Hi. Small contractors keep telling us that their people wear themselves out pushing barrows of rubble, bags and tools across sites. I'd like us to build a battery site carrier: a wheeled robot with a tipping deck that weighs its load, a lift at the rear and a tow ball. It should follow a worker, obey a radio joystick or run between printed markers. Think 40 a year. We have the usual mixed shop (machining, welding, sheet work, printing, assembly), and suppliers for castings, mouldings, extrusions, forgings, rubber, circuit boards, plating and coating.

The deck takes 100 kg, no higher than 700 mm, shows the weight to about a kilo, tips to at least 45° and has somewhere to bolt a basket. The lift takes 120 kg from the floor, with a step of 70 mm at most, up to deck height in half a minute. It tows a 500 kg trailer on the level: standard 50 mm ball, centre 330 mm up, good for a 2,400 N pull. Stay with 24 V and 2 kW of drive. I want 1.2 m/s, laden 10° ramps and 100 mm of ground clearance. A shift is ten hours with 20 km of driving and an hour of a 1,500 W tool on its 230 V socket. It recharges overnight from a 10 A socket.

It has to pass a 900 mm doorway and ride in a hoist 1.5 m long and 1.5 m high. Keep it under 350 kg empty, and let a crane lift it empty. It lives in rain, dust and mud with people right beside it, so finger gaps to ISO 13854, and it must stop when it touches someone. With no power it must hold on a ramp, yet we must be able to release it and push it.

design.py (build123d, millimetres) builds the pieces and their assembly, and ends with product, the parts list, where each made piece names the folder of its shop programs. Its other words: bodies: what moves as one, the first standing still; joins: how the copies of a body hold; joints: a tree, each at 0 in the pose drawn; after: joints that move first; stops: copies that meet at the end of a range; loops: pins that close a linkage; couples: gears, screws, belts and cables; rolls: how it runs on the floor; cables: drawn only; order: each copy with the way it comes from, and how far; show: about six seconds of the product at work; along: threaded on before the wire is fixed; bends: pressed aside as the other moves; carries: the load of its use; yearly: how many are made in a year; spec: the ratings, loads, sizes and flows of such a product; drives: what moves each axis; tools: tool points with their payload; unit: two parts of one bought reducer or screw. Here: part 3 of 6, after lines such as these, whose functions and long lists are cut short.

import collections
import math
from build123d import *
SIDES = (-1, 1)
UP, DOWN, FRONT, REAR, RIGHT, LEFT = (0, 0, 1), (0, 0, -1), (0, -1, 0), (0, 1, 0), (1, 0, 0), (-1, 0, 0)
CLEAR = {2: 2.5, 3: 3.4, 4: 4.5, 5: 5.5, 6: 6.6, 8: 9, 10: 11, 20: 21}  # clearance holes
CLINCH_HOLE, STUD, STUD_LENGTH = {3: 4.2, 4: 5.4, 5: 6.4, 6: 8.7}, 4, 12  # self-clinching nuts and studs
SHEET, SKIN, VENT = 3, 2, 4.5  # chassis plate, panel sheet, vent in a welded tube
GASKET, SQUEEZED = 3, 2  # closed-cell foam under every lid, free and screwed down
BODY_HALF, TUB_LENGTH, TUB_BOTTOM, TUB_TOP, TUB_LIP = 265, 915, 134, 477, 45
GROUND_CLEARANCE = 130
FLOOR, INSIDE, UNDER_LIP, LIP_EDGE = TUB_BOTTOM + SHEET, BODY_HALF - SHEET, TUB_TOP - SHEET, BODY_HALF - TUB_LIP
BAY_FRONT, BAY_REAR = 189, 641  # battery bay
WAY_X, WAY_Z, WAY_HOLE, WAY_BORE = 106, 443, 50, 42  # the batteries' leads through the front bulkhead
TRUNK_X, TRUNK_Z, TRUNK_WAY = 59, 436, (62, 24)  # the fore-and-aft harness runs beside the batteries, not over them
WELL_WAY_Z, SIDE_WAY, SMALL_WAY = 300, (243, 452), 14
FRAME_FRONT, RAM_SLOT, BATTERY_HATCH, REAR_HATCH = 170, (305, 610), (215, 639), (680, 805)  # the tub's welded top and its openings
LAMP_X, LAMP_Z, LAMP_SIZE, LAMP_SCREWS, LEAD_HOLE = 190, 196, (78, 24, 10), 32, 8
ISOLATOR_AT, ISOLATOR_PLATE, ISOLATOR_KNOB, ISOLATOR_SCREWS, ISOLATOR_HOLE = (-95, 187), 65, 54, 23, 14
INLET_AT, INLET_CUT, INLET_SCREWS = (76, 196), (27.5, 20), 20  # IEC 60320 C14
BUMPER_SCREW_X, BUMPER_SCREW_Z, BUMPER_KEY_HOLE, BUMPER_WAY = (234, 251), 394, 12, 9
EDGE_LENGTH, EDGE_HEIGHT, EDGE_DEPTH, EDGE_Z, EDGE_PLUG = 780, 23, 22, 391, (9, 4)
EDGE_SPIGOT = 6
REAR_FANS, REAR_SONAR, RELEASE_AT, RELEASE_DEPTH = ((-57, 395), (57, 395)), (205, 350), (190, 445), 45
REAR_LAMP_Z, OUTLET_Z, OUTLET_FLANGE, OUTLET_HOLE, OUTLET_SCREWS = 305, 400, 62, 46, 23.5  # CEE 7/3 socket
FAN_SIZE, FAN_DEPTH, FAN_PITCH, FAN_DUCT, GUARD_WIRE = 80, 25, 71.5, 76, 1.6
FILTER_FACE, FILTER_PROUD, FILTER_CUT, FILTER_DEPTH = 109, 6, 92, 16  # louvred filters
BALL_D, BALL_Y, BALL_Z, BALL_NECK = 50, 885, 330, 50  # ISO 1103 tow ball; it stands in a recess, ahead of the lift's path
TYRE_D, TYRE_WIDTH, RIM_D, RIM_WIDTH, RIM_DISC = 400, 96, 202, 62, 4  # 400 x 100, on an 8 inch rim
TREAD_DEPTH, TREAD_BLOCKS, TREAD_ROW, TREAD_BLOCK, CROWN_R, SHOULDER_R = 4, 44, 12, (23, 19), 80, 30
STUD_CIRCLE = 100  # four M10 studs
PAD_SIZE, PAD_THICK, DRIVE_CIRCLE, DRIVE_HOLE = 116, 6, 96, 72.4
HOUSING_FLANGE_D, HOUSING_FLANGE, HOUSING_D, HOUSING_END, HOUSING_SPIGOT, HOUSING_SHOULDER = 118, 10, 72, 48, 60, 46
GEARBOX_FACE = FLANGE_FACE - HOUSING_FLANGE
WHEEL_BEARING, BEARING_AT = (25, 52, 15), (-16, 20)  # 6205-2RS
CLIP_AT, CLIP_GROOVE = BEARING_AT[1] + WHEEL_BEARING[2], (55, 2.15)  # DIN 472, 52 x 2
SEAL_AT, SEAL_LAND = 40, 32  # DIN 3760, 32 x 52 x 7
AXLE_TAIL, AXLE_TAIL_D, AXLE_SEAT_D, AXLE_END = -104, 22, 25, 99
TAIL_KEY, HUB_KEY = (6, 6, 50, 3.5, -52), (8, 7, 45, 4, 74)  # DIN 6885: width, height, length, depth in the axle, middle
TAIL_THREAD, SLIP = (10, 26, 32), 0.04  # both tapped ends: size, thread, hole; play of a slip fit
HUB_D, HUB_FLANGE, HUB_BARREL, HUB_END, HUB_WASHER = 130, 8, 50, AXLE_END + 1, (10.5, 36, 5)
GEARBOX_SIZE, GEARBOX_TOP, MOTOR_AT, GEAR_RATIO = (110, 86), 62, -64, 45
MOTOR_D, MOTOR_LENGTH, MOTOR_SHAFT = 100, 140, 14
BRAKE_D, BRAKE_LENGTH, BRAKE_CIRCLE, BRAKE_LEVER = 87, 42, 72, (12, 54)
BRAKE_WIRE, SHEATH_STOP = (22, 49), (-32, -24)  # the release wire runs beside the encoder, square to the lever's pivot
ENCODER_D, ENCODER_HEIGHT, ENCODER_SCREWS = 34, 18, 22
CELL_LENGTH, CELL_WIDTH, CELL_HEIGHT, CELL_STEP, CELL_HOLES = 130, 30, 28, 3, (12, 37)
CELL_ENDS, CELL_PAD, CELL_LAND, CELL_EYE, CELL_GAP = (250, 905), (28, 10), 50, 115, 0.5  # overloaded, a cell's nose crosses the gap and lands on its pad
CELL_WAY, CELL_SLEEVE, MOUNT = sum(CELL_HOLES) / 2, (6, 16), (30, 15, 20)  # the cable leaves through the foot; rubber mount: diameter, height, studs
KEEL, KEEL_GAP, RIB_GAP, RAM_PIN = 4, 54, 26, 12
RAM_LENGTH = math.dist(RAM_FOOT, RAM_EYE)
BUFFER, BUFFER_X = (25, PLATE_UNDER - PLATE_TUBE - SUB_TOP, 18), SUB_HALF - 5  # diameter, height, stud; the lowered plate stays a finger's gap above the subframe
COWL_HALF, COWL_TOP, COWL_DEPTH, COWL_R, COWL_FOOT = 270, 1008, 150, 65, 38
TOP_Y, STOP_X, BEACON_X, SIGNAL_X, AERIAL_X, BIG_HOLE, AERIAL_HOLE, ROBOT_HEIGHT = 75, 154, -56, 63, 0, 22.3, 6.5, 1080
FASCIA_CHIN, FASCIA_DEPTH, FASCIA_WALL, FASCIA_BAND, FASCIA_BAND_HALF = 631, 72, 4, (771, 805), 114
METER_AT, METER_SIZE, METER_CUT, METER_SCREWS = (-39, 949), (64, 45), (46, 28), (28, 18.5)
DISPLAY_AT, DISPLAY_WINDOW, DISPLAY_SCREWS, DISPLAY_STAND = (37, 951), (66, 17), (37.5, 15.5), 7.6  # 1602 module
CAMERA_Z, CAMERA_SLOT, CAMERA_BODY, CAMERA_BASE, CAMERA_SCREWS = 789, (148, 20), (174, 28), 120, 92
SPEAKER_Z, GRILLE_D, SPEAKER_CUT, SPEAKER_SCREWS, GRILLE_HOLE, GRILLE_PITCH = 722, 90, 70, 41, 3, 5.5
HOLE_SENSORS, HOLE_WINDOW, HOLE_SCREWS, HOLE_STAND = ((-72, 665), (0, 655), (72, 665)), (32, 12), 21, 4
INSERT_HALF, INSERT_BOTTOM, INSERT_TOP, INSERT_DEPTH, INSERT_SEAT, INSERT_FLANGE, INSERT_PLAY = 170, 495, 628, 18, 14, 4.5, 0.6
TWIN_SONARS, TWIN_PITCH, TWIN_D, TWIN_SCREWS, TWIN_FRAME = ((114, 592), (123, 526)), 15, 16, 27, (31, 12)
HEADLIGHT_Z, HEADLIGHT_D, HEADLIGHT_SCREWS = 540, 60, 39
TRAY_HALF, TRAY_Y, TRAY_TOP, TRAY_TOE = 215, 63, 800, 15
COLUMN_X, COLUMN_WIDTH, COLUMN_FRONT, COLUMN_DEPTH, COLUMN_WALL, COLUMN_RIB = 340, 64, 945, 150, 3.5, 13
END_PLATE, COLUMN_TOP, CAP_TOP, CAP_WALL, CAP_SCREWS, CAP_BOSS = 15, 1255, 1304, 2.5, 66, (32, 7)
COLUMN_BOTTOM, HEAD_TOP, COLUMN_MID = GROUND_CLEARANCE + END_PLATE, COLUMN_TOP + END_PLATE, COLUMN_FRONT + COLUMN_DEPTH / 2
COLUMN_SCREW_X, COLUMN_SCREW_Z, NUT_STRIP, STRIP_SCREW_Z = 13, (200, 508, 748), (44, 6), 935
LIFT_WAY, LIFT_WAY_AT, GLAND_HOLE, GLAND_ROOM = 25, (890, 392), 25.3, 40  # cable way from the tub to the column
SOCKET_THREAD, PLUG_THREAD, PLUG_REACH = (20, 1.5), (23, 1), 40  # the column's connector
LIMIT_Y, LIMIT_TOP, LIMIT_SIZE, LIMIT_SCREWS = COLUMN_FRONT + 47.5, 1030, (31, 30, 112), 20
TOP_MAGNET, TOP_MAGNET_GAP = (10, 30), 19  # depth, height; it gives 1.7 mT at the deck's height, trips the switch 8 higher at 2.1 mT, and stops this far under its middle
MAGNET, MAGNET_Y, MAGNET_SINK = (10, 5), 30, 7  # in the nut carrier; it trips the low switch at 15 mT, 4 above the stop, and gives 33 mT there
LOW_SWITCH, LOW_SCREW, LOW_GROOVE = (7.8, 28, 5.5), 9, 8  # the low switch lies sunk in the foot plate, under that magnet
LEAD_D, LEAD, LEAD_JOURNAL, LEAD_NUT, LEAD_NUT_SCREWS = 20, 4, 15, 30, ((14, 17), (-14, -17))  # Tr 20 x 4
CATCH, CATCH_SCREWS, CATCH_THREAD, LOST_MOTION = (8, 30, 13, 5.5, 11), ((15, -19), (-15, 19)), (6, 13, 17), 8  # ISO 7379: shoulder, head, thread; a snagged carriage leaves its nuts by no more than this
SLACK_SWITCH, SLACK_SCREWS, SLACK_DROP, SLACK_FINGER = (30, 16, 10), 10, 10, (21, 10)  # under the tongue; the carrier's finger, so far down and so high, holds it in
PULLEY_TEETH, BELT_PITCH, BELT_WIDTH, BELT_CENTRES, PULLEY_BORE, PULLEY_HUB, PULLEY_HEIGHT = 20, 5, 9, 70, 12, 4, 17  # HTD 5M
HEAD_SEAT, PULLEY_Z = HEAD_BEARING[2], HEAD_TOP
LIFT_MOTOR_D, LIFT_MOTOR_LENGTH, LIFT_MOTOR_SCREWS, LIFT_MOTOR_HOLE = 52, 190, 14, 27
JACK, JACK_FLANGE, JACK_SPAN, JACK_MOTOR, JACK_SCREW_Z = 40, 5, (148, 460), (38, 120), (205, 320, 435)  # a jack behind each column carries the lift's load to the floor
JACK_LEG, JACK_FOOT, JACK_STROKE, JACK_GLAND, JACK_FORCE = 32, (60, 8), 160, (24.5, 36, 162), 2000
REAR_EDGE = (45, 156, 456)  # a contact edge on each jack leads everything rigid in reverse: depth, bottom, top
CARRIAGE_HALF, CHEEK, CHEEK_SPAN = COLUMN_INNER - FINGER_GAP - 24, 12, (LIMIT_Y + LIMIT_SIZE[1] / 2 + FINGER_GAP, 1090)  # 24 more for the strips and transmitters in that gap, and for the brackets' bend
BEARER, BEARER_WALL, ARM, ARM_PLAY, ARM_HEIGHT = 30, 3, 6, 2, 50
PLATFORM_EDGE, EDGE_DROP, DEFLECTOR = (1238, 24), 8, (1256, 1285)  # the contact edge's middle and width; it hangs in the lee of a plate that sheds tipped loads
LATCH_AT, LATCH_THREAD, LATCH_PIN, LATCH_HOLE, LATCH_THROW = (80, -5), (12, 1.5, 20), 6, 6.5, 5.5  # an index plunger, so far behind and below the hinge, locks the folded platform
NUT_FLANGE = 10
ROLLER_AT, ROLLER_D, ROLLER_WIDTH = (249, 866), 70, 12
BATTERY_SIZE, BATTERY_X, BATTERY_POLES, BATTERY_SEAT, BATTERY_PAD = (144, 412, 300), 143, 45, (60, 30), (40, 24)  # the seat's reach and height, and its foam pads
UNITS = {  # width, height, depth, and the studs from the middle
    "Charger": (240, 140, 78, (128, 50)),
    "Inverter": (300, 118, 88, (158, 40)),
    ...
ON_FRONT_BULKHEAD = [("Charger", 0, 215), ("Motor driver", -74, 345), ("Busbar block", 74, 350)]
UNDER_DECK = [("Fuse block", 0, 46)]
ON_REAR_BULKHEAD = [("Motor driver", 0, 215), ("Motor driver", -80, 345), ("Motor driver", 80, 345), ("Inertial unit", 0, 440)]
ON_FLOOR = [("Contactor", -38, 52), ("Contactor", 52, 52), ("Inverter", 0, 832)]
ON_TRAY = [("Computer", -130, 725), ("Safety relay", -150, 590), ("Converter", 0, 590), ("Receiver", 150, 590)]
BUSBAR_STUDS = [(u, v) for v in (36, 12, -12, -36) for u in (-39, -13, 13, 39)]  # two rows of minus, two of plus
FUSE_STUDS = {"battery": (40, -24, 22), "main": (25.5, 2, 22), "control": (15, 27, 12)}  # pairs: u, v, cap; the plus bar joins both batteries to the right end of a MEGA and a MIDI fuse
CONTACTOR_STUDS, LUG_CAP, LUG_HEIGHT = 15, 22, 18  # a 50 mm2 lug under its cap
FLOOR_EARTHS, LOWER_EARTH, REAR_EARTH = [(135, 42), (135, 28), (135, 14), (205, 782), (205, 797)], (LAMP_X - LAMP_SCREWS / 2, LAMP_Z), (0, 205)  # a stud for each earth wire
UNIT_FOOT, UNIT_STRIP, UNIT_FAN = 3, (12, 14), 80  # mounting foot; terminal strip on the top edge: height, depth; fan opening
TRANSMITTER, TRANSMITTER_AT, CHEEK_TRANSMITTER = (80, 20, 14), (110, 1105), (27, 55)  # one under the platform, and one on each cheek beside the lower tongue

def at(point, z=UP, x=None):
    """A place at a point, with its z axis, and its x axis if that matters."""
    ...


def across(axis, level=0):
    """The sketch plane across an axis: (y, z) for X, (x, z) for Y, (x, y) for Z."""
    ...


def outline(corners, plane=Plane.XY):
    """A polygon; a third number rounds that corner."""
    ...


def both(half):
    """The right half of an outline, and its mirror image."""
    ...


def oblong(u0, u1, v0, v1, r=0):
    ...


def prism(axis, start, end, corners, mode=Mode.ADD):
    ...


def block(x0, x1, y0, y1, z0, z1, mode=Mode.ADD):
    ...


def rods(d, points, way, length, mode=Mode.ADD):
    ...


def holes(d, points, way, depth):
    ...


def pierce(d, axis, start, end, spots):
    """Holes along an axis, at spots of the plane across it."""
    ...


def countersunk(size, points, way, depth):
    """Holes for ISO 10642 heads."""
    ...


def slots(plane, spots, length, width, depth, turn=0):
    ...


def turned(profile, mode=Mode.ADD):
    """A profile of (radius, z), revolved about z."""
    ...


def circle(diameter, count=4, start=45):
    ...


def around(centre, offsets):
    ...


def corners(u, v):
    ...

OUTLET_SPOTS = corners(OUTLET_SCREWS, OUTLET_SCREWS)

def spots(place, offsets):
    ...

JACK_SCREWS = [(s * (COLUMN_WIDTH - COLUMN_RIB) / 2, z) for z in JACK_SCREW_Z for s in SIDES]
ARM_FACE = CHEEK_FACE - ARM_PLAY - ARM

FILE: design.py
# ================================================================ standard parts
SCREWS = {  # standard, and for each thread the head's width and height
    "Cap screw": ("ISO4762", {3: (5.5, 3), 4: (7, 4), 5: (8.5, 5), 6: (10, 6), 8: (13, 8), 10: (16, 10)}),
    "Button screw": ("ISO7380", {3: (5.7, 1.65), 4: (7.6, 2.2), 5: (9.5, 2.75), 6: (10.5, 3.3), 8: (14, 4.4)}),
    "Countersunk screw": ("ISO10642", {3: (6.72, 1.86), 5: (11.2, 3.1), 8: (17.92, 4.96)}),
    "Set screw": ("ISO4026", {6: (6, 0)}),
    "Bolt": ("ISO4017", {6: (10, 4), 8: (13, 5.3), 10: (16, 6.4)}),
    "Tapping screw": ("TAPPING", {2.2: (4.2, 1.8), 2.9: (5.5, 2.4)}),
}
LOCK_NUTS = {4: (7, 5), 8: (13, 9.2), 10: (16, 11.4), 20: (30, 24)}  # ISO 10511: across flats, height
CLINCH_NUTS = {3: (6.3, 1.5), 4: (7.9, 2), 5: (8.7, 2), 6: (11, 4)}  # body, height
SPRING_WASHER, THICK_WASHER = (10.2, 18.1, 2.2), (10.5, 28, 4)  # DIN 127 and DIN 6340, M10: bore, outside, thickness
PANEL_NUTS = {6: (0.75, 8, 2), 12: (1, 14, 2.5), 18: (1, 24, 4), 19: (1, 22, 3), 22: (1.5, 27, 5), 25: (1.5, 30, 3.5)}  # pitch, across flats, height
ORIGIN = [(0, 0, 0)]


def hexagon(flats, start, end, mode=Mode.ADD):
    prism("Z", start, end, circle(flats / math.cos(math.pi / 6), 6, 0), mode)


def make_screw(kind, d, length):
    width, height = SCREWS[kind][1][d]
    r, tip = width / 2, [(0, -length), (0.4 * d, -length), (d / 2, 0.1 * d - length)]
    heads = {"Cap screw": [(d / 2, 0), (r, 0), (r, height, d / 10), (0, height)],
             "Countersunk screw": [(d / 2, -height), (r, 0), (0, 0)],
             "Bolt": [(d / 2, 0), (0, 0)],
             "Set screw": [(d / 2, 0), (0, 0)]}
    domed = [(d / 2, 0), (r, 0), (r, 0.25 * height), (0.6 * r, height, 0.8 * height), (0, height)]
    with BuildPart() as screw:
        turned(tip + heads.get(kind, domed))
        if kind == "Bolt":
            hexagon(width, 0, height)
        elif kind == "Set screw":
            hexagon(d / 2, -0.65 * d, 0, Mode.SUBTRACT)
        else:
            top = 0 if kind == "Countersunk screw" else height
            hexagon((0.8 if kind == "Cap screw" else 0.6) * d, top - 0.55 * height, top, Mode.SUBTRACT)
    return screw.part


def make_lock_nut(d):
    flats, height = LOCK_NUTS[d]
    with BuildPart() as nut:
        hexagon(flats, 0, 0.75 * height)
        rods(0.95 * flats, ORIGIN, UP, height)
        holes(d, ORIGIN, UP, height)
    return nut.part


def make_panel_nut(d):
    _, flats, height = PANEL_NUTS[d]
    with BuildPart() as nut:
        hexagon(flats, 0, height)
        holes(d, ORIGIN, UP, height)
    return nut.part


def make_ring(bore, outside, start, end):
    """A washer, a bearing's ring, an insert or a standoff."""
    with BuildPart() as ring:
        turned(oblong(bore / 2, outside / 2, start, end))
    return ring.part


def make_clinch_nut(d):
    body, height = CLINCH_NUTS[d]
    with BuildPart() as nut:
        turned([(d / 2, -0.9), (CLINCH_HOLE[d] / 2, -0.9), (CLINCH_HOLE[d] / 2, 0), (body / 2, 0), (body / 2, height), (d / 2, height)])
    return nut.part


def make_clinch_stud():
    with BuildPart() as stud:
        turned([(0, 0), (STUD / 2, 0), (STUD / 2, STUD_LENGTH - 0.5), (STUD / 2 - 0.5, STUD_LENGTH), (0, STUD_LENGTH)])
    return stud.part


def make_spring_washer():
    bore, outside, thick = SPRING_WASHER
    with BuildPart() as washer:
        turned(oblong(bore / 2, outside / 2, 0, thick))
        block(0, outside, -0.25, 0.25, 0, thick, Mode.SUBTRACT)
    return washer.part


def make_e_clip(groove, outside, thick):
    with BuildPart() as clip:
        turned(oblong(groove / 2, outside / 2, 0, thick))
        prism("Z", 0, thick, [(0, -0.42 * groove), (0.3 * groove, -0.42 * groove), (outside / 2, -0.5 * groove), (outside / 2, 0.5 * groove), (0.3 * groove, 0.42 * groove), (0, 0.42 * groove)], Mode.SUBTRACT)
    return clip.part


def make_circlip():
    outer = CLIP_GROOVE[0] / 2
    with BuildPart() as clip:
        rods(2 * outer, ORIGIN, UP, 2)
        holes(2 * outer - 7.5, [(0, -0.9, 0)], UP, 2)
        rods(6, [(s * 6.9, 3.9 - outer + 0.2, 0) for s in SIDES], UP, 2)
        holes(2.5, [(s * 6.9, 4.5 - outer, 0) for s in SIDES], UP, 2)
        block(-3.8, 3.8, -outer, 0, 0, 2, Mode.SUBTRACT)
    return clip.part


def make_key(width, height, length):
    with BuildPart() as key:
        with BuildSketch():
            SlotOverall(length, width)
        extrude(amount=height)
        chamfer(key.edges().filter_by(Axis.Z, reverse=True), 0.3 if width > 6 else 0.2)
    return key.part


def make_shaft_seal():
    shaft, bore = SEAL_LAND / 2, WHEEL_BEARING[1] / 2
    with BuildPart() as seal:
        turned([(bore - 0.6, 0), (bore, 0.7), (bore, 7), (shaft + 1.5, 7), (shaft + 1.4, 5), (shaft, 2), (shaft + 1.6, 0.4), (shaft + 2.5, 1.4), (shaft + 2.3, 5), (bore - 2.6, 5), (bore - 2.6, 0)])
    return seal.part


def make_flanged_bush(bore):
    with BuildPart() as bush:
        turned([(bore / 2, -11), (bore / 2 + 0.6, -11), (bore / 2 + 1, -10.2), (bore / 2 + 1, 0), (bore / 2 + 4, 0), (bore / 2 + 4, 1), (bore / 2, 1)])
    return bush.part


def make_buffer():
    d, height, stud = BUFFER
    with BuildPart() as buffer:
        turned([(0, -stud), (3, -stud), (3, 0), (d / 2, 0), (d / 2, height, 2), (0, height)])
    return buffer.part


def make_cell_mount():
    """Rubber bonded between two plates, each with an M8 stud."""
    d, height, stud = MOUNT
    with BuildPart() as mount:
        turned([(0, -stud), (4, -stud), (4, 0), (d / 2, 0), (d / 2, height), (4, height), (4, height + stud), (0, height + stud)])
    return mount.part


def make_grommet():
    with BuildPart() as grommet:
        turned(oblong(WAY_BORE / 2, WAY_HOLE / 2 + 4, -SHEET - 2, 2, 1))
        turned(oblong(WAY_HOLE / 2, WAY_HOLE, -SHEET, 0), Mode.SUBTRACT)
    return grommet.part


def make_trunk_grommet():
    length, width = TRUNK_WAY
    with BuildPart() as grommet:
        for grow, start, end in ((8, -SHEET - 2, -SHEET), (0, -SHEET, 0), (8, 0, 2)):
            with BuildSketch(Plane.XY.offset(start)):
                SlotOverall(length + grow, width + grow, rotation=90)
            extrude(amount=end - start)
        slots(Plane.XY, [(0, 0)], length - 5, width - 5, 2 * SHEET, 90)
    return grommet.part


BUSHINGS = {LIFT_WAY: (21, 15), SMALL_WAY: (11, 4), LEAD_HOLE: (6, 6)}  # for each hole: bore, length


def make_snap_bushing(hole):
    (bore, length), r = BUSHINGS[hole], hole / 2
    with BuildPart() as bushing:
        turned([(bore / 2, -length), (r - 0.6, -length), (r, -0.55 * length), (r, 0), (r + 2, 0), (r + 2, 1.5), (bore / 2, 1.5, 1)])
    return bushing.part


def make_cable_gland():
    """M25 x 1.5."""
    with BuildPart() as gland:
        turned([(0, -8), (12.5, -8), (12.5, 21), (14, 21), (14, 27, 4), (0, 27)])
        hexagon(29, 0, 6.5)
        hexagon(29, 11, 21)
        pierce(17, "Z", -8, 11, [(0, 0)])
        pierce(10.4, "Z", 11, 27, [(0, 0)])
    return gland.part


SOCKET_BACK, PLUG_AXIS = COLUMN_WALL + NUT_STRIP[1], COLUMN_FRONT - LIFT_WAY_AT[0]


def make_column_socket():
    tail, nose = SOCKET_THREAD[0] / 2, PLUG_THREAD[0] / 2
    with BuildPart() as socket:
        turned([(0, -SOCKET_BACK), (tail, -SOCKET_BACK), (tail, 0), (12, 0), (12, 8), (nose, 8), (nose, 18), (0, 18)])
    return socket.part


def make_column_plug():
    """Angled; its cable leaves along x."""
    with BuildPart() as plug:
        turned([(PLUG_THREAD[0] / 2, 10), (13.5, 10), (13.5, 28), (12, 28), (12, PLUG_AXIS + 12, 8), (0, PLUG_AXIS + 12), (0, 18), (PLUG_THREAD[0] / 2, 18)])
        rods(20, [(0, 0, PLUG_AXIS)], RIGHT, PLUG_REACH)
    return plug.part


JACK_AXIS, JACK_BACK = JACK_FLANGE + JACK / 2, JACK_FLANGE + JACK


def jack_section(side, r):
    return oblong(-side / 2, side / 2, JACK_AXIS - side / 2, JACK_AXIS + side / 2, r)


def make_jack():
    """y = 0 lies on the column, and the motor stands on top."""
    (bottom, top), (x, y, z) = JACK_SPAN, JACK_GLAND
    with BuildPart() as jack:
        block(-COLUMN_WIDTH / 2, COLUMN_WIDTH / 2, 0, JACK_FLANGE, bottom, top)
        prism("Z", bottom, top, jack_section(JACK, 1))
        rods(JACK_MOTOR[0], [(0, JACK_AXIS, top)], UP, JACK_MOTOR[1])
        rods(11, [(x, y, z)], UP, 24)  # cable outlet
        prism("Z", bottom, top - 20, jack_section(JACK_LEG + 0.4, 2), Mode.SUBTRACT)
        pierce(CLEAR[5], "Y", 0, JACK_FLANGE, JACK_SCREWS)
    return jack.part


def make_jack_leg():
    width, thick = JACK_FOOT
    with BuildPart() as leg:
        prism("Z", GROUND_CLEARANCE, GROUND_CLEARANCE + thick, oblong(-width / 2, width / 2, JACK_FLANGE, JACK_BACK, 8))
        prism("Z", GROUND_CLEARANCE, JACK_SPAN[1] - 20, jack_section(JACK_LEG, 2))
    return leg.part


def make_shoulder_screw():
    """z = 0 is the shoulder's end."""
    d, length, head, height, tail = CATCH
    r = CATCH_THREAD[0] / 2
    with BuildPart() as screw:
        turned([(0, -tail), (r - 0.6, -tail), (r, 0.6 - tail), (r, -2.6), (2.3, -2.6), (2.3, 0), (d / 2, 0), (d / 2, length), (head / 2, length), (head / 2, length + height, 0.5), (0, length + height)])
        hexagon(4, length + height - 3.3, length + height, Mode.SUBTRACT)
    return screw.part


LATCH_HEXAGON, LATCH_KNOB, LATCH_NUT = (14, 7), (25, 24), (18, 6)


def make_latch_body():
    """z = 0 lies under the hexagon; the thread points to -z."""
    with BuildPart() as body:
        rods(LATCH_THREAD[0], ORIGIN, DOWN, LATCH_THREAD[2])
        hexagon(LATCH_HEXAGON[0], 0, LATCH_HEXAGON[1])
        pierce(LATCH_PIN + 0.06, "Z", -LATCH_THREAD[2], LATCH_HEXAGON[1], [(0, 0)])
    return body.part


def make_latch_pin():
    """Pin and knob, from the pin's tip."""
    r, knob, low = LATCH_PIN / 2, LATCH_KNOB[0] / 2, LATCH_PIN + LATCH_THREAD[2] + LATCH_HEXAGON[1] + 0.3
    with BuildPart() as plunger:
        turned([(0, 0), (r - 0.5, 0), (r, 0.5), (r, low), (0.6 * knob, low), (0.6 * knob, low + 9, 4), (knob, low + 14, 2), (knob, low + LATCH_KNOB[1], 5), (0, low + LATCH_KNOB[1])])
    return plunger.part


def make_latch_nut():
    with BuildPart() as nut:
        hexagon(LATCH_NUT[0], 0, LATCH_NUT[1])
        holes(LATCH_THREAD[0], ORIGIN, UP, LATCH_NUT[1])
    return nut.part


def make_swivel_ring():
    """Drawn as one solid; its ring turns and tilts to the sling."""
    with BuildPart() as ring:
        turned([(0, -17), (4.1, -17), (5, -16), (5, 0), (14, 0), (14, 12), (0, 12)])
        with Locations(at((0, 0, 22.6), REAR)):
            Torus(17.4, 5)
    return ring.part


def make_tow_ball():
    with BuildPart() as ball:
        turned([(0, -42), (8.5, -42), (10, -40.5), (10, 0), (22, 0), (22, 8), (14, 15, 8), (14, BALL_NECK), (0, BALL_NECK)])
        with Locations((0, 0, BALL_NECK)):
            Sphere(BALL_D / 2)
        split(bisect_by=Plane.XY.offset(BALL_NECK + BALL_D / 2 - 2), keep=Keep.BOTTOM)
    return ball.part

# ================================================================ bought drives
def tyre_body(radius):
    """A plain tyre of that rolling radius, about z."""
    lean = math.asin((TYRE_WIDTH / 2 - SHOULDER_R) / (CROWN_R - SHOULDER_R))
    crown = (radius - CROWN_R + CROWN_R * math.cos(lean), CROWN_R * math.sin(lean))
    side = (crown[0] - SHOULDER_R * math.cos(lean), TYRE_WIDTH / 2)
    with BuildPart() as body:
        with BuildSketch(Plane.XZ):
            with BuildLine():
                ThreePointArc((crown[0], -crown[1]), (radius, 0), crown)
                for s in SIDES:
                    RadiusArc((crown[0], s * crown[1]), (side[0], s * side[1]), -s * SHOULDER_R)
                    TangentArc((side[0], s * side[1]), (RIM_D / 2 + 12, s * RIM_WIDTH / 2), tangent=(-1, 0))
                Polyline((RIM_D / 2 + 12, RIM_WIDTH / 2), (RIM_D / 2, RIM_WIDTH / 2), (RIM_D / 2, -RIM_WIDTH / 2), (RIM_D / 2 + 12, -RIM_WIDTH / 2))
            make_face()
        revolve(axis=Axis.Z)
    return body.part


def make_tyre():
    (length, width), pitch, root = TREAD_BLOCK, 360 / TREAD_BLOCKS, TYRE_D / 2 - 45
    diamond, spread = [(length / 2, 0), (0, width / 2), (-length / 2, 0), (0, -width / 2)], TYRE_D * math.tan(math.radians(pitch / 2))
    with BuildPart() as sector:  # one pitch of the diamond tread
        for row in range(-3, 4):
            for turn in ((-pitch / 2, pitch / 2) if row % 2 else (0,)):
                extrude(outline(around((0, row * TREAD_ROW), diamond), across("X", root)).rotate(Axis.Z, turn), TYRE_D / 2 + 1 - root)
        add(tyre_body(TYRE_D / 2), mode=Mode.INTERSECT)
        add(tyre_body(TYRE_D / 2 - TREAD_DEPTH))
        prism("Z", -TYRE_WIDTH, TYRE_WIDTH, [(0, 0), (TYRE_D, -spread), (TYRE_D, spread)], Mode.INTERSECT)
    skin = [f for f in sector.faces() if f.geom_type != GeomType.PLANE or abs(f.normal_at().Y) < 0.99]
    with BuildPart() as tyre:
        add(Solid(Shell([f.rotate(Axis.Z, pitch * k) for k in range(TREAD_BLOCKS) for f in skin])))
    return tyre.part


def make_rim():
    seat, half, disc = RIM_D / 2, RIM_WIDTH / 2, RIM_DISC / 2
    side = [(HUB_BARREL / 2 + 0.2, disc), (seat - 2, disc, 8), (seat - 2, half + 2, 2), (seat + 11, half + 2), (seat + 11, half), (seat, half)]
    with BuildPart() as rim:
        turned(side + [(c[0], -c[1], *c[2:]) for c in reversed(side)])
        pierce(CLEAR[10], "Z", -disc, disc, circle(STUD_CIRCLE))
    return rim.part


GEARBOX_BACK, CROWN_WHEEL = GEARBOX_FACE - GEARBOX_SIZE[1], (92, MOTOR_AT + MOTOR_SHAFT / 2 + 1, 12)  # crown wheel: diameter, face, width
SLEEVE_END = GEARBOX_BACK - 2


def make_wheel_gearbox():
    half, (crown, face, width) = GEARBOX_SIZE[0] / 2, CROWN_WHEEL
    with BuildPart() as case:
        prism("Z", GEARBOX_BACK, GEARBOX_FACE, both([(half, -half, 24), (half, GEARBOX_TOP, 4)]))
        pierce(40.2, "Z", GEARBOX_BACK, GEARBOX_FACE, [(0, 0)])
        holes(HOUSING_SPIGOT, [(0, 0, GEARBOX_FACE)], DOWN, 3.5)
        holes(crown + 4, [(0, 0, face - 2)], UP, width + 4)
        pierce(MOTOR_SHAFT + 0.2, "Y", 0, GEARBOX_TOP, [(0, MOTOR_AT)])
        holes(8, [(x, y, GEARBOX_FACE) for x, y in circle(DRIVE_CIRCLE)], DOWN, 20)
    return case.part


def make_gearbox_sleeve():
    (crown, face, width), bore, end = CROWN_WHEEL, AXLE_TAIL_D / 2, SLEEVE_END
    with BuildPart() as sleeve:
        turned([(bore, end), (20, end), (20, face), (crown / 2, face), (crown / 2, face + width), (20, face + width), (20, GEARBOX_FACE - 4),
                (16.5, GEARBOX_FACE - 4), (16.5, BEARING_AT[0]), (bore + 0.8, BEARING_AT[0]), (bore, BEARING_AT[0] - 0.8)])
        block(0, bore + 2.8, -TAIL_KEY[0] / 2, TAIL_KEY[0] / 2, end, BEARING_AT[0], Mode.SUBTRACT)
    return sleeve.part


BRAKE_KEY, ROTOR_STUB = (5, 5, 16, 3, MOTOR_LENGTH + 15), 8
BRAKE_SCREWS = circle(BRAKE_CIRCLE, 3, 90)


def make_wheel_motor():
    """Finned frame between two end shields; z = 0 lies on the gearbox."""
    r = MOTOR_D / 2
    with BuildPart() as motor:
        turned([(0, 0), (r - 9, 0), (r - 9, 6), (r, 6), (r, 18), (r - 6, 18), (r - 6, MOTOR_LENGTH - 16), (r, MOTOR_LENGTH - 16), (r, MOTOR_LENGTH, 2), (0, MOTOR_LENGTH)])
        with BuildSketch(Plane.XY.offset(18)):
            with PolarLocations(r - 4, 16, 11.25):
                Rectangle(7, 3)
        extrude(amount=MOTOR_LENGTH - 34)
        rods(14, [(0, r - 8, MOTOR_LENGTH - 28)], REAR, 12)  # cable gland
        holes(MOTOR_SHAFT + 0.2, ORIGIN, UP, MOTOR_LENGTH)
        holes(58, [(0, 0, 22)], UP, MOTOR_LENGTH - 44)
        holes(4, [(x, y, MOTOR_LENGTH) for x, y in BRAKE_SCREWS], DOWN, 12)
    return motor.part


def make_wheel_rotor():
    shaft, neck, (width, _, length, depth, middle) = MOTOR_SHAFT / 2, MOTOR_LENGTH + BRAKE_LENGTH, BRAKE_KEY
    with BuildPart() as rotor:
        turned([(0, 24 - GEARBOX_TOP), (shaft, 24 - GEARBOX_TOP), (shaft, 24), (28, 24), (28, MOTOR_LENGTH - 24), (shaft, MOTOR_LENGTH - 24),
                (shaft, neck), (ROTOR_STUB / 2, neck), (ROTOR_STUB / 2, neck + 12), (0, neck + 12)])
        slots(across("X", shaft), [(0, middle)], length, width, depth, 90)
    return rotor.part


def make_brake():
    """Friction flange, three sleeves, armature, coil body, release lever and the stop for its cable's sheath."""
    r, (y, z) = BRAKE_D / 2, BRAKE_WIRE
    with BuildPart() as brake:
        turned(oblong(12.5, r, 0, 6))
        turned([(12.5, 12.2), (r - 0.5, 12.2), (r - 0.5, 17), (r, 17), (r, BRAKE_LENGTH, 1), (12.5, BRAKE_LENGTH)])
        rods(8, [(*spot, 0) for spot in BRAKE_SCREWS], UP, 14)
        block(r - 2, r + 5, -BRAKE_LEVER[0] / 2, BRAKE_LEVER[0] / 2, 13, BRAKE_LEVER[1])
        block(r - 2, r + 5, 0, y + 4, z - 4, BRAKE_LEVER[1])
        block(*SHEATH_STOP, y - 5, y + 5, BRAKE_LENGTH - 2, BRAKE_LEVER[1])
        pierce(4.3, "Z", 0, BRAKE_LENGTH, BRAKE_SCREWS)
        holes(3, [(s * ENCODER_SCREWS, 0, BRAKE_LENGTH) for s in SIDES], DOWN, 8)
    return brake.part


def make_brake_disc():
    with BuildPart() as disc:
        turned([(MOTOR_SHAFT / 2, 6.1), (31, 6.1), (31, 12.1), (12, 12.1), (12, 24), (MOTOR_SHAFT / 2, 24)])
        block(0, MOTOR_SHAFT / 2 + 2.3, -BRAKE_KEY[0] / 2, BRAKE_KEY[0] / 2, 0, 24, Mode.SUBTRACT)
    return disc.part


def make_encoder():
    with BuildPart() as encoder:
        with BuildSketch():
            SlotOverall(2 * ENCODER_SCREWS + 10, 14)
        extrude(amount=3)
        turned([(0, 0), (ENCODER_D / 2, 0), (ENCODER_D / 2, ENCODER_HEIGHT, 2), (0, ENCODER_HEIGHT)])
        holes(24, ORIGIN, UP, 13)
        pierce(CLEAR[3], "Z", 0, 3, corners(ENCODER_SCREWS, 0))
    return encoder.part


def make_actuator():
    """z runs from the rear pin along the rod; the motor lies at -y."""
    with BuildPart() as actuator:
        prism("X", 1 - KEEL_GAP / 2, KEEL_GAP / 2 - 1, oblong(-14, 14, -14, 30, 12))
        prism("Z", 16, 62, oblong(-26, 26, -72, 22, 14))
        rods(38, [(0, 0, 62)], UP, RAM_LENGTH - 102)
        rods(46, [(0, -46, 62)], UP, 98)
        holes(25.2, [(0, 0, 70)], UP, RAM_LENGTH)
        pierce(RAM_PIN + 0.2, "X", -KEEL_GAP, KEEL_GAP, [(0, 0)])
    return actuator.part


def make_actuator_rod():
    with BuildPart() as rod:
        turned([(0, 70), (12.5, 70), (12.5, RAM_LENGTH + 14, 5), (0, RAM_LENGTH + 14)])
        pierce(RAM_PIN + 0.2, "X", -RIB_GAP, RIB_GAP, [(0, RAM_LENGTH)])
    return rod.part


def make_load_cell():
    """Shear beam: its fixed end, at y = 0, stands a step below its loaded end."""
    half, nose = CELL_WIDTH / 2, 2 * CELL_EYE - CELL_LENGTH
    with BuildPart() as cell:
        prism("X", -half, half, [(0, 0), (CELL_LAND, 0), (CELL_LAND, CELL_STEP), (nose, CELL_STEP), (nose, CELL_GAP), (CELL_LENGTH, CELL_GAP), (CELL_LENGTH, CELL_HEIGHT), (nose, CELL_HEIGHT),
                                 (nose, CELL_HEIGHT - CELL_STEP), (0, CELL_HEIGHT - CELL_STEP)])
        for s in SIDES:
            holes(16, [(s * half, (CELL_LAND + nose) / 2, CELL_HEIGHT / 2)], (-s, 0, 0), 8)  # gauge pockets
        rods(CELL_SLEEVE[0] - 1, [(0, CELL_WAY, 0)], DOWN, CELL_SLEEVE[1])
        pierce(CLEAR[8], "Z", 0, CELL_HEIGHT, [(0, y) for y in CELL_HOLES])
        pierce(8, "Z", 0, CELL_HEIGHT, [(0, CELL_EYE)])
    return cell.part


PULLEY_FLAT, SHAFT_END = 5, PULLEY_Z + PULLEY_HEIGHT + 13
PITCH_R = PULLEY_TEETH * BELT_PITCH / (2 * math.pi)


def pulley_seat(r):
    """The end of a shaft of radius r, from the pulley's shoulder up."""
    seat, thread = (PULLEY_BORE - SLIP) / 2, PULLEY_Z + PULLEY_HEIGHT - 1
    return [(r, PULLEY_Z), (seat, PULLEY_Z), (seat, thread), (5, thread), (5, SHAFT_END), (0, SHAFT_END)]


def pulley_flat():
    block(PULLEY_FLAT, PULLEY_BORE, -PULLEY_BORE, PULLEY_BORE, PULLEY_Z, SHAFT_END, Mode.SUBTRACT)


def make_lead_screw():
    journal, foot, head = LEAD_JOURNAL / 2, COLUMN_BOTTOM + 4, HEAD_TOP - HEAD_SEAT
    with BuildPart() as screw:
        turned([(0, GROUND_CLEARANCE + 1), (journal - 0.03, GROUND_CLEARANCE + 1), (journal - 0.03, foot), (LEAD_D / 2, foot), (LEAD_D / 2, head), (journal, head), *pulley_seat(journal)])
        pulley_flat()
    return screw.part


def make_lead_nut():
    with BuildPart() as nut:
        with BuildSketch():
            Circle(LEAD_NUT / 2 + 3)
            with Locations(*LEAD_NUT_SCREWS):
                Circle(6)
            make_hull()
        extrude(amount=-NUT_FLANGE)
        rods(LEAD_NUT, ORIGIN, UP, 34)
        pierce(LEAD_D + 0.1, "Z", -NUT_FLANGE, 34, [(0, 0)])
        pierce(5, "Z", -NUT_FLANGE, 0, LEAD_NUT_SCREWS)
    return nut.part


def make_lift_motor():
    """Planetary gearbox, motor and encoder in line, hanging from z = 0."""
    r, end = LIFT_MOTOR_D / 2, -LIFT_MOTOR_LENGTH
    with BuildPart() as motor:
        turned([(0, end), (r - 6, end, 2), (r - 6, end + 20), (r - 1, end + 20), (r - 1, -60), (r, -60), (r, 0), (12.5, 0), (12.5, 4), (0, 4)])
        holes(16.2, [(0, 0, 4)], DOWN, 34)
        holes(5, [(x, y, 0) for x, y in corners(LIFT_MOTOR_SCREWS, LIFT_MOTOR_SCREWS)], DOWN, 12)
    return motor.part


def make_lift_motor_shaft():
    with BuildPart() as shaft:
        turned([(0, COLUMN_TOP - 29.9), (8, COLUMN_TOP - 29.9), *pulley_seat(8)])
        pulley_flat()
    return shaft.part


def make_pulley():
    tip = PITCH_R - 0.57
    with BuildPart() as pulley:
        rods(2 * tip, [(0, 0, PULLEY_HUB + 1)], UP, BELT_WIDTH + 2)
        pierce(3.2, "Z", 0, PULLEY_HEIGHT, circle(2 * tip - 1.1, PULLEY_TEETH, 0))
        rods(36, [(0, 0, PULLEY_HUB), (0, 0, PULLEY_HEIGHT - 1)], UP, 1)
        rods(20, ORIGIN, UP, PULLEY_HUB)
        holes(PULLEY_BORE, ORIGIN, UP, PULLEY_HEIGHT)
        block(PULLEY_FLAT + SLIP / 2, PULLEY_BORE / 2 + 1, -4, 4, 0, PULLEY_HEIGHT)
    return pulley.part


def make_belt():
    with BuildPart() as belt:
        with BuildSketch():
            SlotCenterToCenter(BELT_CENTRES, 2 * (PITCH_R + 1.17), rotation=90)
            SlotCenterToCenter(BELT_CENTRES, 2 * (PITCH_R - 0.57), rotation=90, mode=Mode.SUBTRACT)
        extrude(amount=BELT_WIDTH / 2, both=True)
    return belt.part


def make_roller_stud():
    with BuildPart() as stud:
        turned([(0, -12), (4, -12), (4, 0), (9, 0), (9, 0.8), (7.5, 0.8), (7.5, ROLLER_WIDTH + 1.2), (11, ROLLER_WIDTH + 1.2), (11, ROLLER_WIDTH + 4, 1), (0, ROLLER_WIDTH + 4)])
        hexagon(6, ROLLER_WIDTH, ROLLER_WIDTH + 4, Mode.SUBTRACT)
    return stud.part


def make_roller():
    with BuildPart() as roller:
        turned([(7.55, 1), (ROLLER_D / 2, 1, 3), (ROLLER_D / 2, ROLLER_WIDTH + 1, 3), (7.55, ROLLER_WIDTH + 1)])
    return roller.part


# ================================================================ bought electrics; z = 0 lies on the panel, z points out of it
POLE_Y, POLE_D, POLE_HEIGHT, GRIP_Y = 70 - BATTERY_SIZE[1] / 2, 24, 20, 70


def make_battery():
    width, length, height = BATTERY_SIZE
    with BuildPart() as battery:
        prism("Z", 0, height, oblong(-width / 2, width / 2, -length / 2, length / 2, 8))
        for s in SIDES:  # two sunken handles
            prism("Z", height - 36, height, oblong(-50, 50, s * GRIP_Y - 32, s * GRIP_Y + 32, 8), Mode.SUBTRACT)
            rods(14, [(-50, s * GRIP_Y, height - 8)], RIGHT, 100)
        rods(POLE_D, [(s * BATTERY_POLES, POLE_Y, height) for s in SIDES], UP, POLE_HEIGHT)  # insulated terminals
    return battery.part


def make_unit(name):
    """A cased unit with a mounting foot, cooling ribs and a terminal strip along its top edge."""
    width, height, depth, (u, v) = UNITS[name]
    with BuildPart() as unit:
        prism("Z", 0, depth, oblong(-width / 2, width / 2, -height / 2, height / 2, 3))
        for k in range(-int(width / 24) + 1, int(width / 24)):
            block(12 * k - 3, 12 * k + 3, -height, height, depth - 4, depth, Mode.SUBTRACT)
        prism("Z", 0, UNIT_FOOT, oblong(-u - 6, u + 6, -v - 10, v + 10, 3))
        block(5 - width / 2, width / 2 - 5, 0, height / 2 + UNIT_STRIP[0], max(0, depth - 8 - UNIT_STRIP[1]), depth - 6)
        pierce(CLEAR[4], "Z", 0, UNIT_FOOT, corners(u, v))
        if name in ("Charger", "Inverter"):
            holes(UNIT_FAN, [(0, 0, depth)], DOWN, 10)
    return unit.part


def unit_base(name, top, r=3):
    """The body of a unit with stud terminals, up to top, on its mounting foot."""
    width, height, _, (u, v) = UNITS[name]
    prism("Z", 0, top, oblong(-width / 2, width / 2, -height / 2, height / 2, r))
    prism("Z", 0, UNIT_FOOT, oblong(-u - 6, u + 6, -v - 10, v + 10, 3))
    pierce(CLEAR[4], "Z", 0, UNIT_FOOT, corners(u, v))


def make_busbar_block():
    depth = UNITS["Busbar block"][2]
    with BuildPart() as busbars:
        unit_base("Busbar block", depth - 14)
        rods(LUG_CAP - 2, [(x, y, 0) for x, y in BUSBAR_STUDS], UP, depth)  # insulated terminals
    return busbars.part


def make_fuse_block():
    depth = UNITS["Fuse block"][2]
    with BuildPart() as fuses:
        unit_base("Fuse block", depth - LUG_HEIGHT)
        for u, v, cap in FUSE_STUDS.values():  # each pair of terminals, with the bar or the fuse between them under its cover
            rods(cap, [(s * u, v, 0) for s in SIDES], UP, depth)
            block(-u, u, v - 0.4 * cap, v + 0.4 * cap, 0, depth - 6)
    return fuses.part


def make_contactor():
    width, _, depth, _ = UNITS["Contactor"]
    with BuildPart() as contactor:
        unit_base("Contactor", depth - LUG_HEIGHT, width / 2 - 2)
        rods(LUG_CAP, [(0, s * CONTACTOR_STUDS, 0) for s in SIDES], UP, depth)  # insulated terminals
    return contactor.part


def make_earth_tag():
    with BuildPart() as tag:
        turned(oblong(2.15, 4.5, 0, 0.8))
        block(3, 16, -2.2, 2.2, 0, 0.8)
        block(8, 16, -2.2, 2.2, 0, 4.4)  # crimp barrel
    return tag.part


def make_filter():
    """Louvres that shed rain, on a frame that snaps into the panel; the mat behind them is left out."""
    face, body, room = FILTER_FACE / 2, FILTER_CUT / 2, FILTER_CUT / 2 - 4
    with BuildPart() as grille:
        prism("Z", 0, FILTER_PROUD, oblong(-face, face, -face, face, 5))
        prism("Z", -FILTER_DEPTH, 0, oblong(-body, body, -body, body, 1))
        block(-room, room, -room, room, 2 - FILTER_DEPTH, 0, Mode.SUBTRACT)
        holes(FAN_DUCT, ORIGIN, DOWN, FILTER_DEPTH)
        for y in range(-40, 34, 9):
            prism("X", -room, room, [(y, 0), (y + 7.5, 0), (y + 7.5 - FILTER_PROUD, FILTER_PROUD), (y - FILTER_PROUD, FILTER_PROUD)], Mode.SUBTRACT)
    return grille.part


def make_fan():
    with BuildPart() as frame:
        for z in (0, FAN_DEPTH - 4):
            prism("Z", z, z + 4, oblong(-FAN_SIZE / 2, FAN_SIZE / 2, -FAN_SIZE / 2, FAN_SIZE / 2, 3.5))
        rods(FAN_SIZE - 0.4, ORIGIN, UP, FAN_DEPTH)
        rods(7.6, [(x, y, 0) for x, y in corners(FAN_PITCH / 2, FAN_PITCH / 2)], UP, FAN_DEPTH)  # sleeves for the screws
        holes(FAN_DUCT, ORIGIN, UP, FAN_DEPTH)
        rods(35, ORIGIN, UP, 3)
        for u, v in ((FAN_DUCT / 2 + 1, 2), (2, FAN_DUCT / 2 + 1)):
            block(-u, u, -v, v, 0, 3)
        pierce(4.3, "Z", 0, FAN_DEPTH, corners(FAN_PITCH / 2, FAN_PITCH / 2))
    return frame.part


def make_fan_rotor():
    with BuildPart() as rotor:
        turned([(0, 3), (17.4, 3), (17.4, FAN_DEPTH - 0.5, 1.5), (0, FAN_DEPTH - 0.5)])
        with PolarLocations(25, 7):
            with Locations((0, 0, 14)):
                Box(21, 24, 1.2, rotation=(45, 0, 0))
    return rotor.part


def make_fan_guard():
    """Wire rings on two diagonals, with an eye at each screw."""
    eyes = corners(FAN_PITCH / 2, FAN_PITCH / 2)
    with BuildPart() as guard:
        with BuildSketch():
            for r in range(FAN_DUCT // 2, 4, -8):
                Circle(r)
                Circle(r - GUARD_WIRE, mode=Mode.SUBTRACT)
            for turn in (-45, 45):
                Rectangle(FAN_PITCH * math.sqrt(2), GUARD_WIRE, rotation=turn)
            with Locations(*eyes):
                Circle(3.8)
        extrude(amount=GUARD_WIRE)
        pierce(4.3, "Z", 0, GUARD_WIRE, eyes)
    return guard.part


def barrel(thread, length, front):
    """A threaded barrel for a panel hole, with its terminals behind and this profile in front."""
    r = thread / 2
    with BuildPart() as body:
        turned([(0, -length), (r - 1.5, -length), (r - 1.5, -14), (r, -14), (r, 0), *front])
    return body.part


def make_button_body():
    return barrel(19, 30, [(11, 0), (11, 1.2), (10.2, 2), (9.6, 2), (9.6, 0.5), (0, 0.5)])


def make_button_cap():
    with BuildPart() as cap:
        turned([(0, 0.5), (9.5, 0.5), (9.5, 2.6, 0.6), (0, 2.6)])
    return cap.part


def make_small_button():
    return barrel(12, 22, [(8, 0), (8, 2), (5, 3), (5, 5, 1), (0, 5)])


def make_key_switch():
    return barrel(12, 22, [(9, 0), (9, 2), (7, 4), (0, 4)])


def make_switch_key():
    with BuildPart() as key:
        block(-1, 1, -3.5, 3.5, 4, 10)
        prism("X", -3.5, 3.5, oblong(-10, 10, 9, 30, 7))
        pierce(5, "X", -4, 4, [(0, 24)])
    return key.part


def make_brake_button():
    return barrel(12, 22, [(7.5, 0), (7.5, 2), (5, 2), (5, 5.5, 3), (0, 5.5)])


def make_release_knob():
    return barrel(22, RELEASE_DEPTH, [(14, 0), (14, 3), (5, 3), (5, 12), (15, 12, 2), (15, 20, 3), (0, 20)])


def make_sonar():
    return barrel(18, 30, [(11.5, 0), (11.5, 1.5), (10, 3), (8, 3), (8, 2.4), (0, 2.4)])


def make_stop_body():
    return barrel(22, 47, [(15, 0), (15, 10, 2), (9.1, 10), (9.1, 3), (0, 3)])


def make_stop_head():
    with BuildPart() as head:
        turned([(0, 8), (9, 8), (9, 17), (13.5, 17, 1), (13.5, 29, 4), (0, 29)])
    return head.part


def make_beacon():
    return barrel(22, 40, [(18, 0), (18, 5), (17, 5), (17, 22, 11), (0, 22)])


def make_signal_lamp():
    return barrel(22, 40, [(15, 0), (15, 9), (14.5, 9), (14.5, 21, 3), (0, 21)])


def make_aerial():
    high = ROBOT_HEIGHT - COWL_TOP
    return barrel(6, 18, [(4.5, 0), (4.5, 8), (1.5, 11), (1, high), (0, high)])


def make_amber_lamp():
    length, height, depth = LAMP_SIZE
    with BuildPart() as lamp:
        with BuildSketch():
            SlotOverall(length, height)
        extrude(amount=depth)
        fillet(lamp.edges().group_by(Axis.Z)[-1], 2.5)
        pierce(CLEAR[3], "Z", 0, depth, corners(LAMP_SCREWS, 0))
        pierce(6.2, "Z", 5, depth, corners(LAMP_SCREWS, 0))
    return lamp.part


def make_headlight():
    r, lens = HEADLIGHT_D / 2, INSERT_DEPTH + 10
    with BuildPart() as lamp:
        turned([(0, -24), (r - 8, -24), (r, -10), (r, lens, 2), (r - 4, lens), (r - 12, lens + 3, 30), (0, lens + 3)])
        rods(HEADLIGHT_D + 6, ORIGIN, DOWN, INSERT_FLANGE)
        prism("Z", -INSERT_FLANGE, 0, oblong(-HEADLIGHT_SCREWS - 5, HEADLIGHT_SCREWS + 5, -8, 8, 4))
        pierce(CLEAR[3], "Z", -INSERT_FLANGE, 0, corners(HEADLIGHT_SCREWS, 0))
    return lamp.part


def make_twin_sonar():
    cans, length = [(s * TWIN_PITCH, 0, 0) for s in SIDES], INSERT_DEPTH - 4
    with BuildPart() as sonar:
        prism("Z", -INSERT_FLANGE, 0, oblong(-TWIN_SCREWS - 4, TWIN_SCREWS + 4, -11, 11, 2))
        block(-20, 20, -8, 8, -10, 0)
        rods(TWIN_D, cans, UP, length)
        holes(TWIN_D - 3, [(x, y, length) for x, y, _ in cans], DOWN, 1)
        pierce(CLEAR[3], "Z", -INSERT_FLANGE, 0, corners(TWIN_SCREWS, 0))
    return sonar.part


HOLE_EARS = -FASCIA_WALL - HOLE_STAND


def make_hole_sensor():
    length, width = HOLE_WINDOW
    with BuildPart() as sensor:
        prism("Z", -FASCIA_WALL, -0.5, oblong(0.2 - length / 2, length / 2 - 0.2, 0.2 - width / 2, width / 2 - 0.2, width / 2 - 0.6))
        prism("Z", -16, -FASCIA_WALL, oblong(-length / 2 - 1.5, length / 2 + 1.5, -width / 2 - 1.5, width / 2 + 1.5, 6))
        prism("Z", HOLE_EARS - 1.5, HOLE_EARS, oblong(-HOLE_SCREWS - 2.6, HOLE_SCREWS + 2.6, -3, 3, 2.5))
        pierce(CLEAR[2], "Z", HOLE_EARS - 1.5, HOLE_EARS, corners(HOLE_SCREWS, 0))
    return sensor.part


CAMERA_EARS = -FASCIA_WALL - 8


def make_camera():
    (length, width), (u, v), seat = CAMERA_SLOT, CAMERA_BODY, -FASCIA_WALL - SQUEEZED
    with BuildPart() as camera:
        prism("Z", -36, seat, oblong(-u / 2, u / 2, -v / 2, v / 2, 4))
        prism("Z", seat, -0.5, oblong(0.3 - length / 2, length / 2 - 0.3, 0.3 - width / 2, width / 2 - 0.3, 2))
        block(-CAMERA_SCREWS - 5, CAMERA_SCREWS + 5, -6, 6, CAMERA_EARS - 3, CAMERA_EARS)
        pierce(CLEAR[3], "Z", CAMERA_EARS - 3, CAMERA_EARS, corners(CAMERA_SCREWS, 0))
        pierce(17, "Z", -3, 0, corners(CAMERA_BASE / 2, 0))
    return camera.part


def make_camera_lens():
    with BuildPart() as lens:
        turned([(0, -3), (8.5, -3), (8.5, -1.6), (4, -0.8, 12), (0, -0.8)])
    return lens.part


def make_meter():
    (width, height), (cut_width, cut_height) = METER_SIZE, METER_CUT
    with BuildPart() as meter:
        prism("Z", 0, 3, oblong(-width / 2, width / 2, -height / 2, height / 2, 4))
        prism("Z", 3, 5, oblong(-24, 24, -15, 17, 2))
        prism("Z", -18, 0, oblong(0.3 - cut_width / 2, cut_width / 2 - 0.3, 0.3 - cut_height / 2, cut_height / 2 - 0.3, 1))
        block(-21, 13, -11, 14, 4, 5, Mode.SUBTRACT)
        rods(4, [(18.5, y, 5) for y in (-7, 1, 9)], UP, 1)  # keys
        pierce(CLEAR[3], "Z", 0, 3, corners(*METER_SCREWS))
    return meter.part


def make_meter_screen():
    with BuildPart() as screen:
        block(-21, 13, -11, 14, 4, 4.8)
    return screen.part


def make_display():
    with BuildPart() as display:
        block(-40, 40, -18, 18, -1.6, 0)
        block(-35.65, 35.65, -12.15, 12.15, 0, DISPLAY_STAND)
        block(-32.25, 32.25, -8, 8, 1, DISPLAY_STAND, Mode.SUBTRACT)
        rods(16, [(s * 16, -2, -1.6) for s in SIDES], DOWN, 2)
        pierce(2.5, "Z", -1.6, 0, corners(*DISPLAY_SCREWS))
    return display.part


def make_display_screen():
    with BuildPart() as screen:
        block(-32.25, 32.25, -8, 8, 1, DISPLAY_STAND)
    return screen.part


SPEAKER_FLANGE = 1.5


def make_speaker():
    r = SPEAKER_CUT / 2 - 0.5
    with BuildPart() as speaker:
        turned([(0, -30), (20, -30), (20, -17), (r, -5), (r, 0), (GRILLE_D / 2 - 1, 0), (GRILLE_D / 2 - 1, SPEAKER_FLANGE), (r - 2, SPEAKER_FLANGE), (10, -12), (0, -9)])
        pierce(CLEAR[3], "Z", 0, SPEAKER_FLANGE, circle(2 * SPEAKER_SCREWS, 4, 0))
    return speaker.part


ISOLATOR_SPOTS, ISOLATOR_DEPTH = [(s * ISOLATOR_SCREWS, s * ISOLATOR_SCREWS) for s in SIDES], 56


def make_isolator():
    with BuildPart() as body:
        prism("Z", -ISOLATOR_DEPTH, -SKIN, oblong(-28, 28, -28, 28, 3))
        holes(4, [(x, y, -SKIN) for x, y in ISOLATOR_SPOTS], DOWN, 12)
        holes(8.2, [(0, 0, -SKIN)], DOWN, 14)
    return body.part


def make_isolator_plate():
    half = ISOLATOR_PLATE / 2
    with BuildPart() as plate:
        prism("Z", 0, 7, oblong(-half, half, -half, half, 3))
        pierce(8.2, "Z", 0, 7, [(0, 0)])
        pierce(CLEAR[4], "Z", 0, 7, ISOLATOR_SPOTS)
    return plate.part


def make_isolator_knob():
    r = ISOLATOR_KNOB / 2
    with BuildPart() as knob:
        turned([(0, -15), (4, -15), (4, 7), (r, 7), (r, 19, 3), (0, 19)])
        prism("Z", 19, 32, oblong(2 - r, r - 2, -6, 6, 5))
    return knob.part


def make_inlet():
    width, height = INLET_CUT
    with BuildPart() as inlet:
        with BuildSketch():
            RectangleRounded(31, 24, 2)
            with Locations(*corners(INLET_SCREWS, 0)):
                Circle(5)
            make_hull()
        extrude(amount=3)
        prism("Z", -16, 0, oblong(0.2 - width / 2, width / 2 - 0.2, 0.2 - height / 2, height / 2 - 0.2, 2.3))
        prism("Z", -13.5, 3, both([(12.3, -8.3), (12.3, 3.3), (7.3, 8.3)]), Mode.SUBTRACT)
        for x, y in ((-7, -2), (7, -2), (0, 2)):
            block(x - 1, x + 1, y - 2, y + 2, -14, 1.5)
            block(x - 0.4, x + 0.4, y - 3.15, y + 3.15, -24, -15)
        countersunk(3, [(s * INLET_SCREWS, 0, 3) for s in SIDES], DOWN, 3)
    return inlet.part


def make_outlet():
    half, r = OUTLET_FLANGE / 2, OUTLET_HOLE / 2 - 0.5
    with BuildPart() as outlet:
        prism("Z", 0, 4, oblong(-half, half, -half, half, 5))
        turned([(0, -28), (r, -28), (r, 0), (26, 0), (26, 26, 3), (0, 26)])  # with its sprung lid shut
        pierce(CLEAR[4], "Z", 0, 4, OUTLET_SPOTS)
    return outlet.part


def contact_edge(half, width, depth):
    """A rubber contact profile along x, on its adhesive back."""
    prism("X", -half, half, [(-width / 2, 0), (width / 2, 0), (width / 2, depth, 0.4 * width), (-width / 2, depth, 0.4 * width)])


def make_safety_edge():
    half = EDGE_LENGTH / 2 - EDGE_PLUG[1]
    with BuildPart() as edge:
        contact_edge(half, EDGE_HEIGHT, EDGE_DEPTH)
        rods(BUMPER_WAY - 1, ORIGIN, DOWN, EDGE_SPIGOT)  # moulded cable outlet
        for s in SIDES:  # end plugs
            rods(EDGE_PLUG[0], [(s * half, -2, EDGE_DEPTH / 2)], (s, 0, 0), EDGE_PLUG[1])
    return edge.part


def make_platform_edge():
    """It hangs below the platform as that comes down, and faces the rear when it is folded."""
    with BuildPart() as edge:
        contact_edge(ARM_FACE - 3, PLATFORM_EDGE[1], BEARER + EDGE_DROP)
    return edge.part


def make_rear_edge():
    depth, bottom, top = REAR_EDGE
    with BuildPart() as edge:
        contact_edge((top - bottom) / 2, JACK, depth)
    return edge.part


def make_transmitter():
    length, width, depth = TRANSMITTER
    with BuildPart() as case:
        prism("Z", 0, depth, oblong(-length / 2, length / 2, -width / 2, width / 2, 4))
    return case.part


def make_low_switch():
    width, length, depth = LOW_SWITCH
    with BuildPart() as switch:
        prism("Z", 0, depth, oblong(-width / 2, width / 2, -length / 2, length / 2, 1))
        countersunk(3, [(0, LOW_SCREW, depth)], DOWN, depth)
    return switch.part


def make_slack_switch():
    """Its plunger points to -y; it is drawn pressed in."""
    length, height, depth = SLACK_SWITCH
    with BuildPart() as switch:
        prism("Z", 0, depth, oblong(-length / 2, length / 2, -height / 2, height / 2, 2))
        rods(5, [(0, 0, depth / 2)], FRONT, SLACK_FINGER[0] - SLACK_DROP)
        pierce(CLEAR[3], "Z", 0, depth, corners(SLACK_SCREWS, 0))
    return switch.part


def make_top_magnet():
    depth, height = TOP_MAGNET
    with BuildPart() as magnet:
        block(-CHEEK / 2, CHEEK / 2, 0, depth, -height / 2, height / 2)
    return magnet.part


def make_magnet():
    with BuildPart() as magnet:
        rods(MAGNET[0], ORIGIN, UP, MAGNET[1])
    return magnet.part


def make_limit_switch():
    depth, width, length = LIMIT_SIZE
    with BuildPart() as switch:
        prism("X", -width / 2, width / 2, [(-length / 2, 0), (length / 2, 0), (length / 2, depth - 12), (length / 2 - 26, depth), (26 - length / 2, depth), (-length / 2, depth - 12)])
        pierce(CLEAR[3], "Z", 0, depth, corners(0, LIMIT_SCREWS))
    return switch.part


# ================================================================ where each copy stands, and how it gets there
# Screws without a lock nut go in with threadlocker
PLACES, BODIES, JOINS = collections.defaultdict(list), {"chassis": []}, []
HERE, HANDS, LIFT_OUT = Location(), {-1: "left", 1: "right"}, [(0, 0, 360)]


def fit(name, *places, body="chassis"):
    """Adds copies of a piece to a body, and gives their names."""
    copies = [f"{name}-{len(PLACES[name]) + k + 1}" for k in range(len(places))]
    PLACES[name] += places
    BODIES.setdefault(body, []).extend(copies)
    return copies


def join(kind, copies, *others):
    JOINS.extend([a, b, kind] for a in copies for b in others)
    return copies


def put(copies, way=None, travel=0, then=(), **more):
    """A step of assembly, told from the copies' places outward: so far one way, and then these moves."""
    if then:
        more["path"] = [[round(c, 3) for c in move] for move in (Vector(way) * travel, *then)]
    elif way is not None:
        more |= {"from": [round(c, 4) for c in way], "travel": travel}
    return [{"put": copies, **more}]


def group(name, steps, way=None, travel=0, **more):
    return [{"group": name, "steps": steps}, *put([f"@{name}"], way, travel, **more)]


def out(place):
    return Plane(place).z_dir


def flipped(place):
    return place * Rot(180, 0, 0)


def faced(axis, level, way, where):
    """Places at spots of a plane, all facing one way."""
    return [at(across(axis, level).from_local_coords(s), way) for s in where]


def screw_in(kind, d, length, places, body="chassis", then=()):
    return put(fit(f"{kind} {'M' * (kind != 'Tapping screw')}{d}x{length}", *places, body=body), out(places[0]), length + 2, then)


def slip_on(name, places, travel, body="chassis", then=()):
    return put(fit(name, *places, body=body), out(places[0]), travel, then)


def press_in(name, places, host, travel, kind="press", body="chassis"):
    return put(join(kind, fit(name, *places, body=body), host), out(places[0]), travel)


def bushings(hole, places, host, then=(), body="chassis"):
    """Bushings that keep cables off the edge of a hole."""
    return put(join("press", fit(f"Snap bushing {hole}", *places, body=body), host), out(places[0]), 10, then)  # they snap in; drawn without barbs


def clinch(d, places, host):
    return press_in(f"Clinch nut M{d}", places, host, 10)


def studs(places, host, wall=SHEET):
    """Self-clinching studs, pressed in from the far face of the sheet under these places."""
    return put(join("press", fit("Clinch stud", *[p * Pos(0, 0, -wall) for p in places]), host), -out(places[0]), STUD_LENGTH + 2)


def earth(places, then=()):
    """Ring tags on their studs; the coating is masked there."""
    return slip_on("Earth tag", places, STUD_LENGTH, then=then) + slip_on("Lock nut M4", [p * Pos(0, 0, 0.8) for p in places], STUD_LENGTH, then=then)

def panel_mount(names, places, thread, wall, depth, then=()):
    """Units that go in through a panel, and their nuts behind it."""
    units = [c for name in names for c in fit(name, *places)]
    return put(units, out(places[0]), depth + 2) + slip_on(f"Panel nut M{thread}", [flipped(p * Pos(0, 0, -wall)) for p in places], depth, then=then)


def by_rear_hatch(y):
    """From the tub's rear corners, so far back, forward and out through the rear hatch."""
    return [(0, REAR_HATCH[1] - 20 - y, 0), *LIFT_OUT]


def handed(side, x=0, y=0, z=0):
    """A place on the right, or half a turn from it on the left."""
    return Pos(side * x, y, z) * Rot(0, 0, 90 - 90 * side)


FRONT_UNITS = [(name, at((x, BAY_FRONT - SHEET, z), FRONT)) for name, x, z in ON_FRONT_BULKHEAD]
REAR_UNITS = [(name, at((x, BAY_REAR + SHEET, z), REAR, LEFT)) for name, x, z in ON_REAR_BULKHEAD]
FLOOR_UNITS = [(name, at((x, y, FLOOR), UP, LEFT)) for name, x, y in ON_FLOOR]
TRAY_UNITS = [(name, at((x, TRAY_Y, z), REAR, LEFT)) for name, x, z in ON_TRAY]
DECK_UNITS = [(name, at((x, y, TUB_TOP), DOWN)) for name, x, y in UNDER_DECK]
FLOOR_TAGS = [Pos(x, y, FLOOR) * Rot(0, 0, 180) for x, y in FLOOR_EARTHS]


def feet(placed):
    return [p for name, place in placed for p in spots(place, corners(*UNITS[name][3]))]
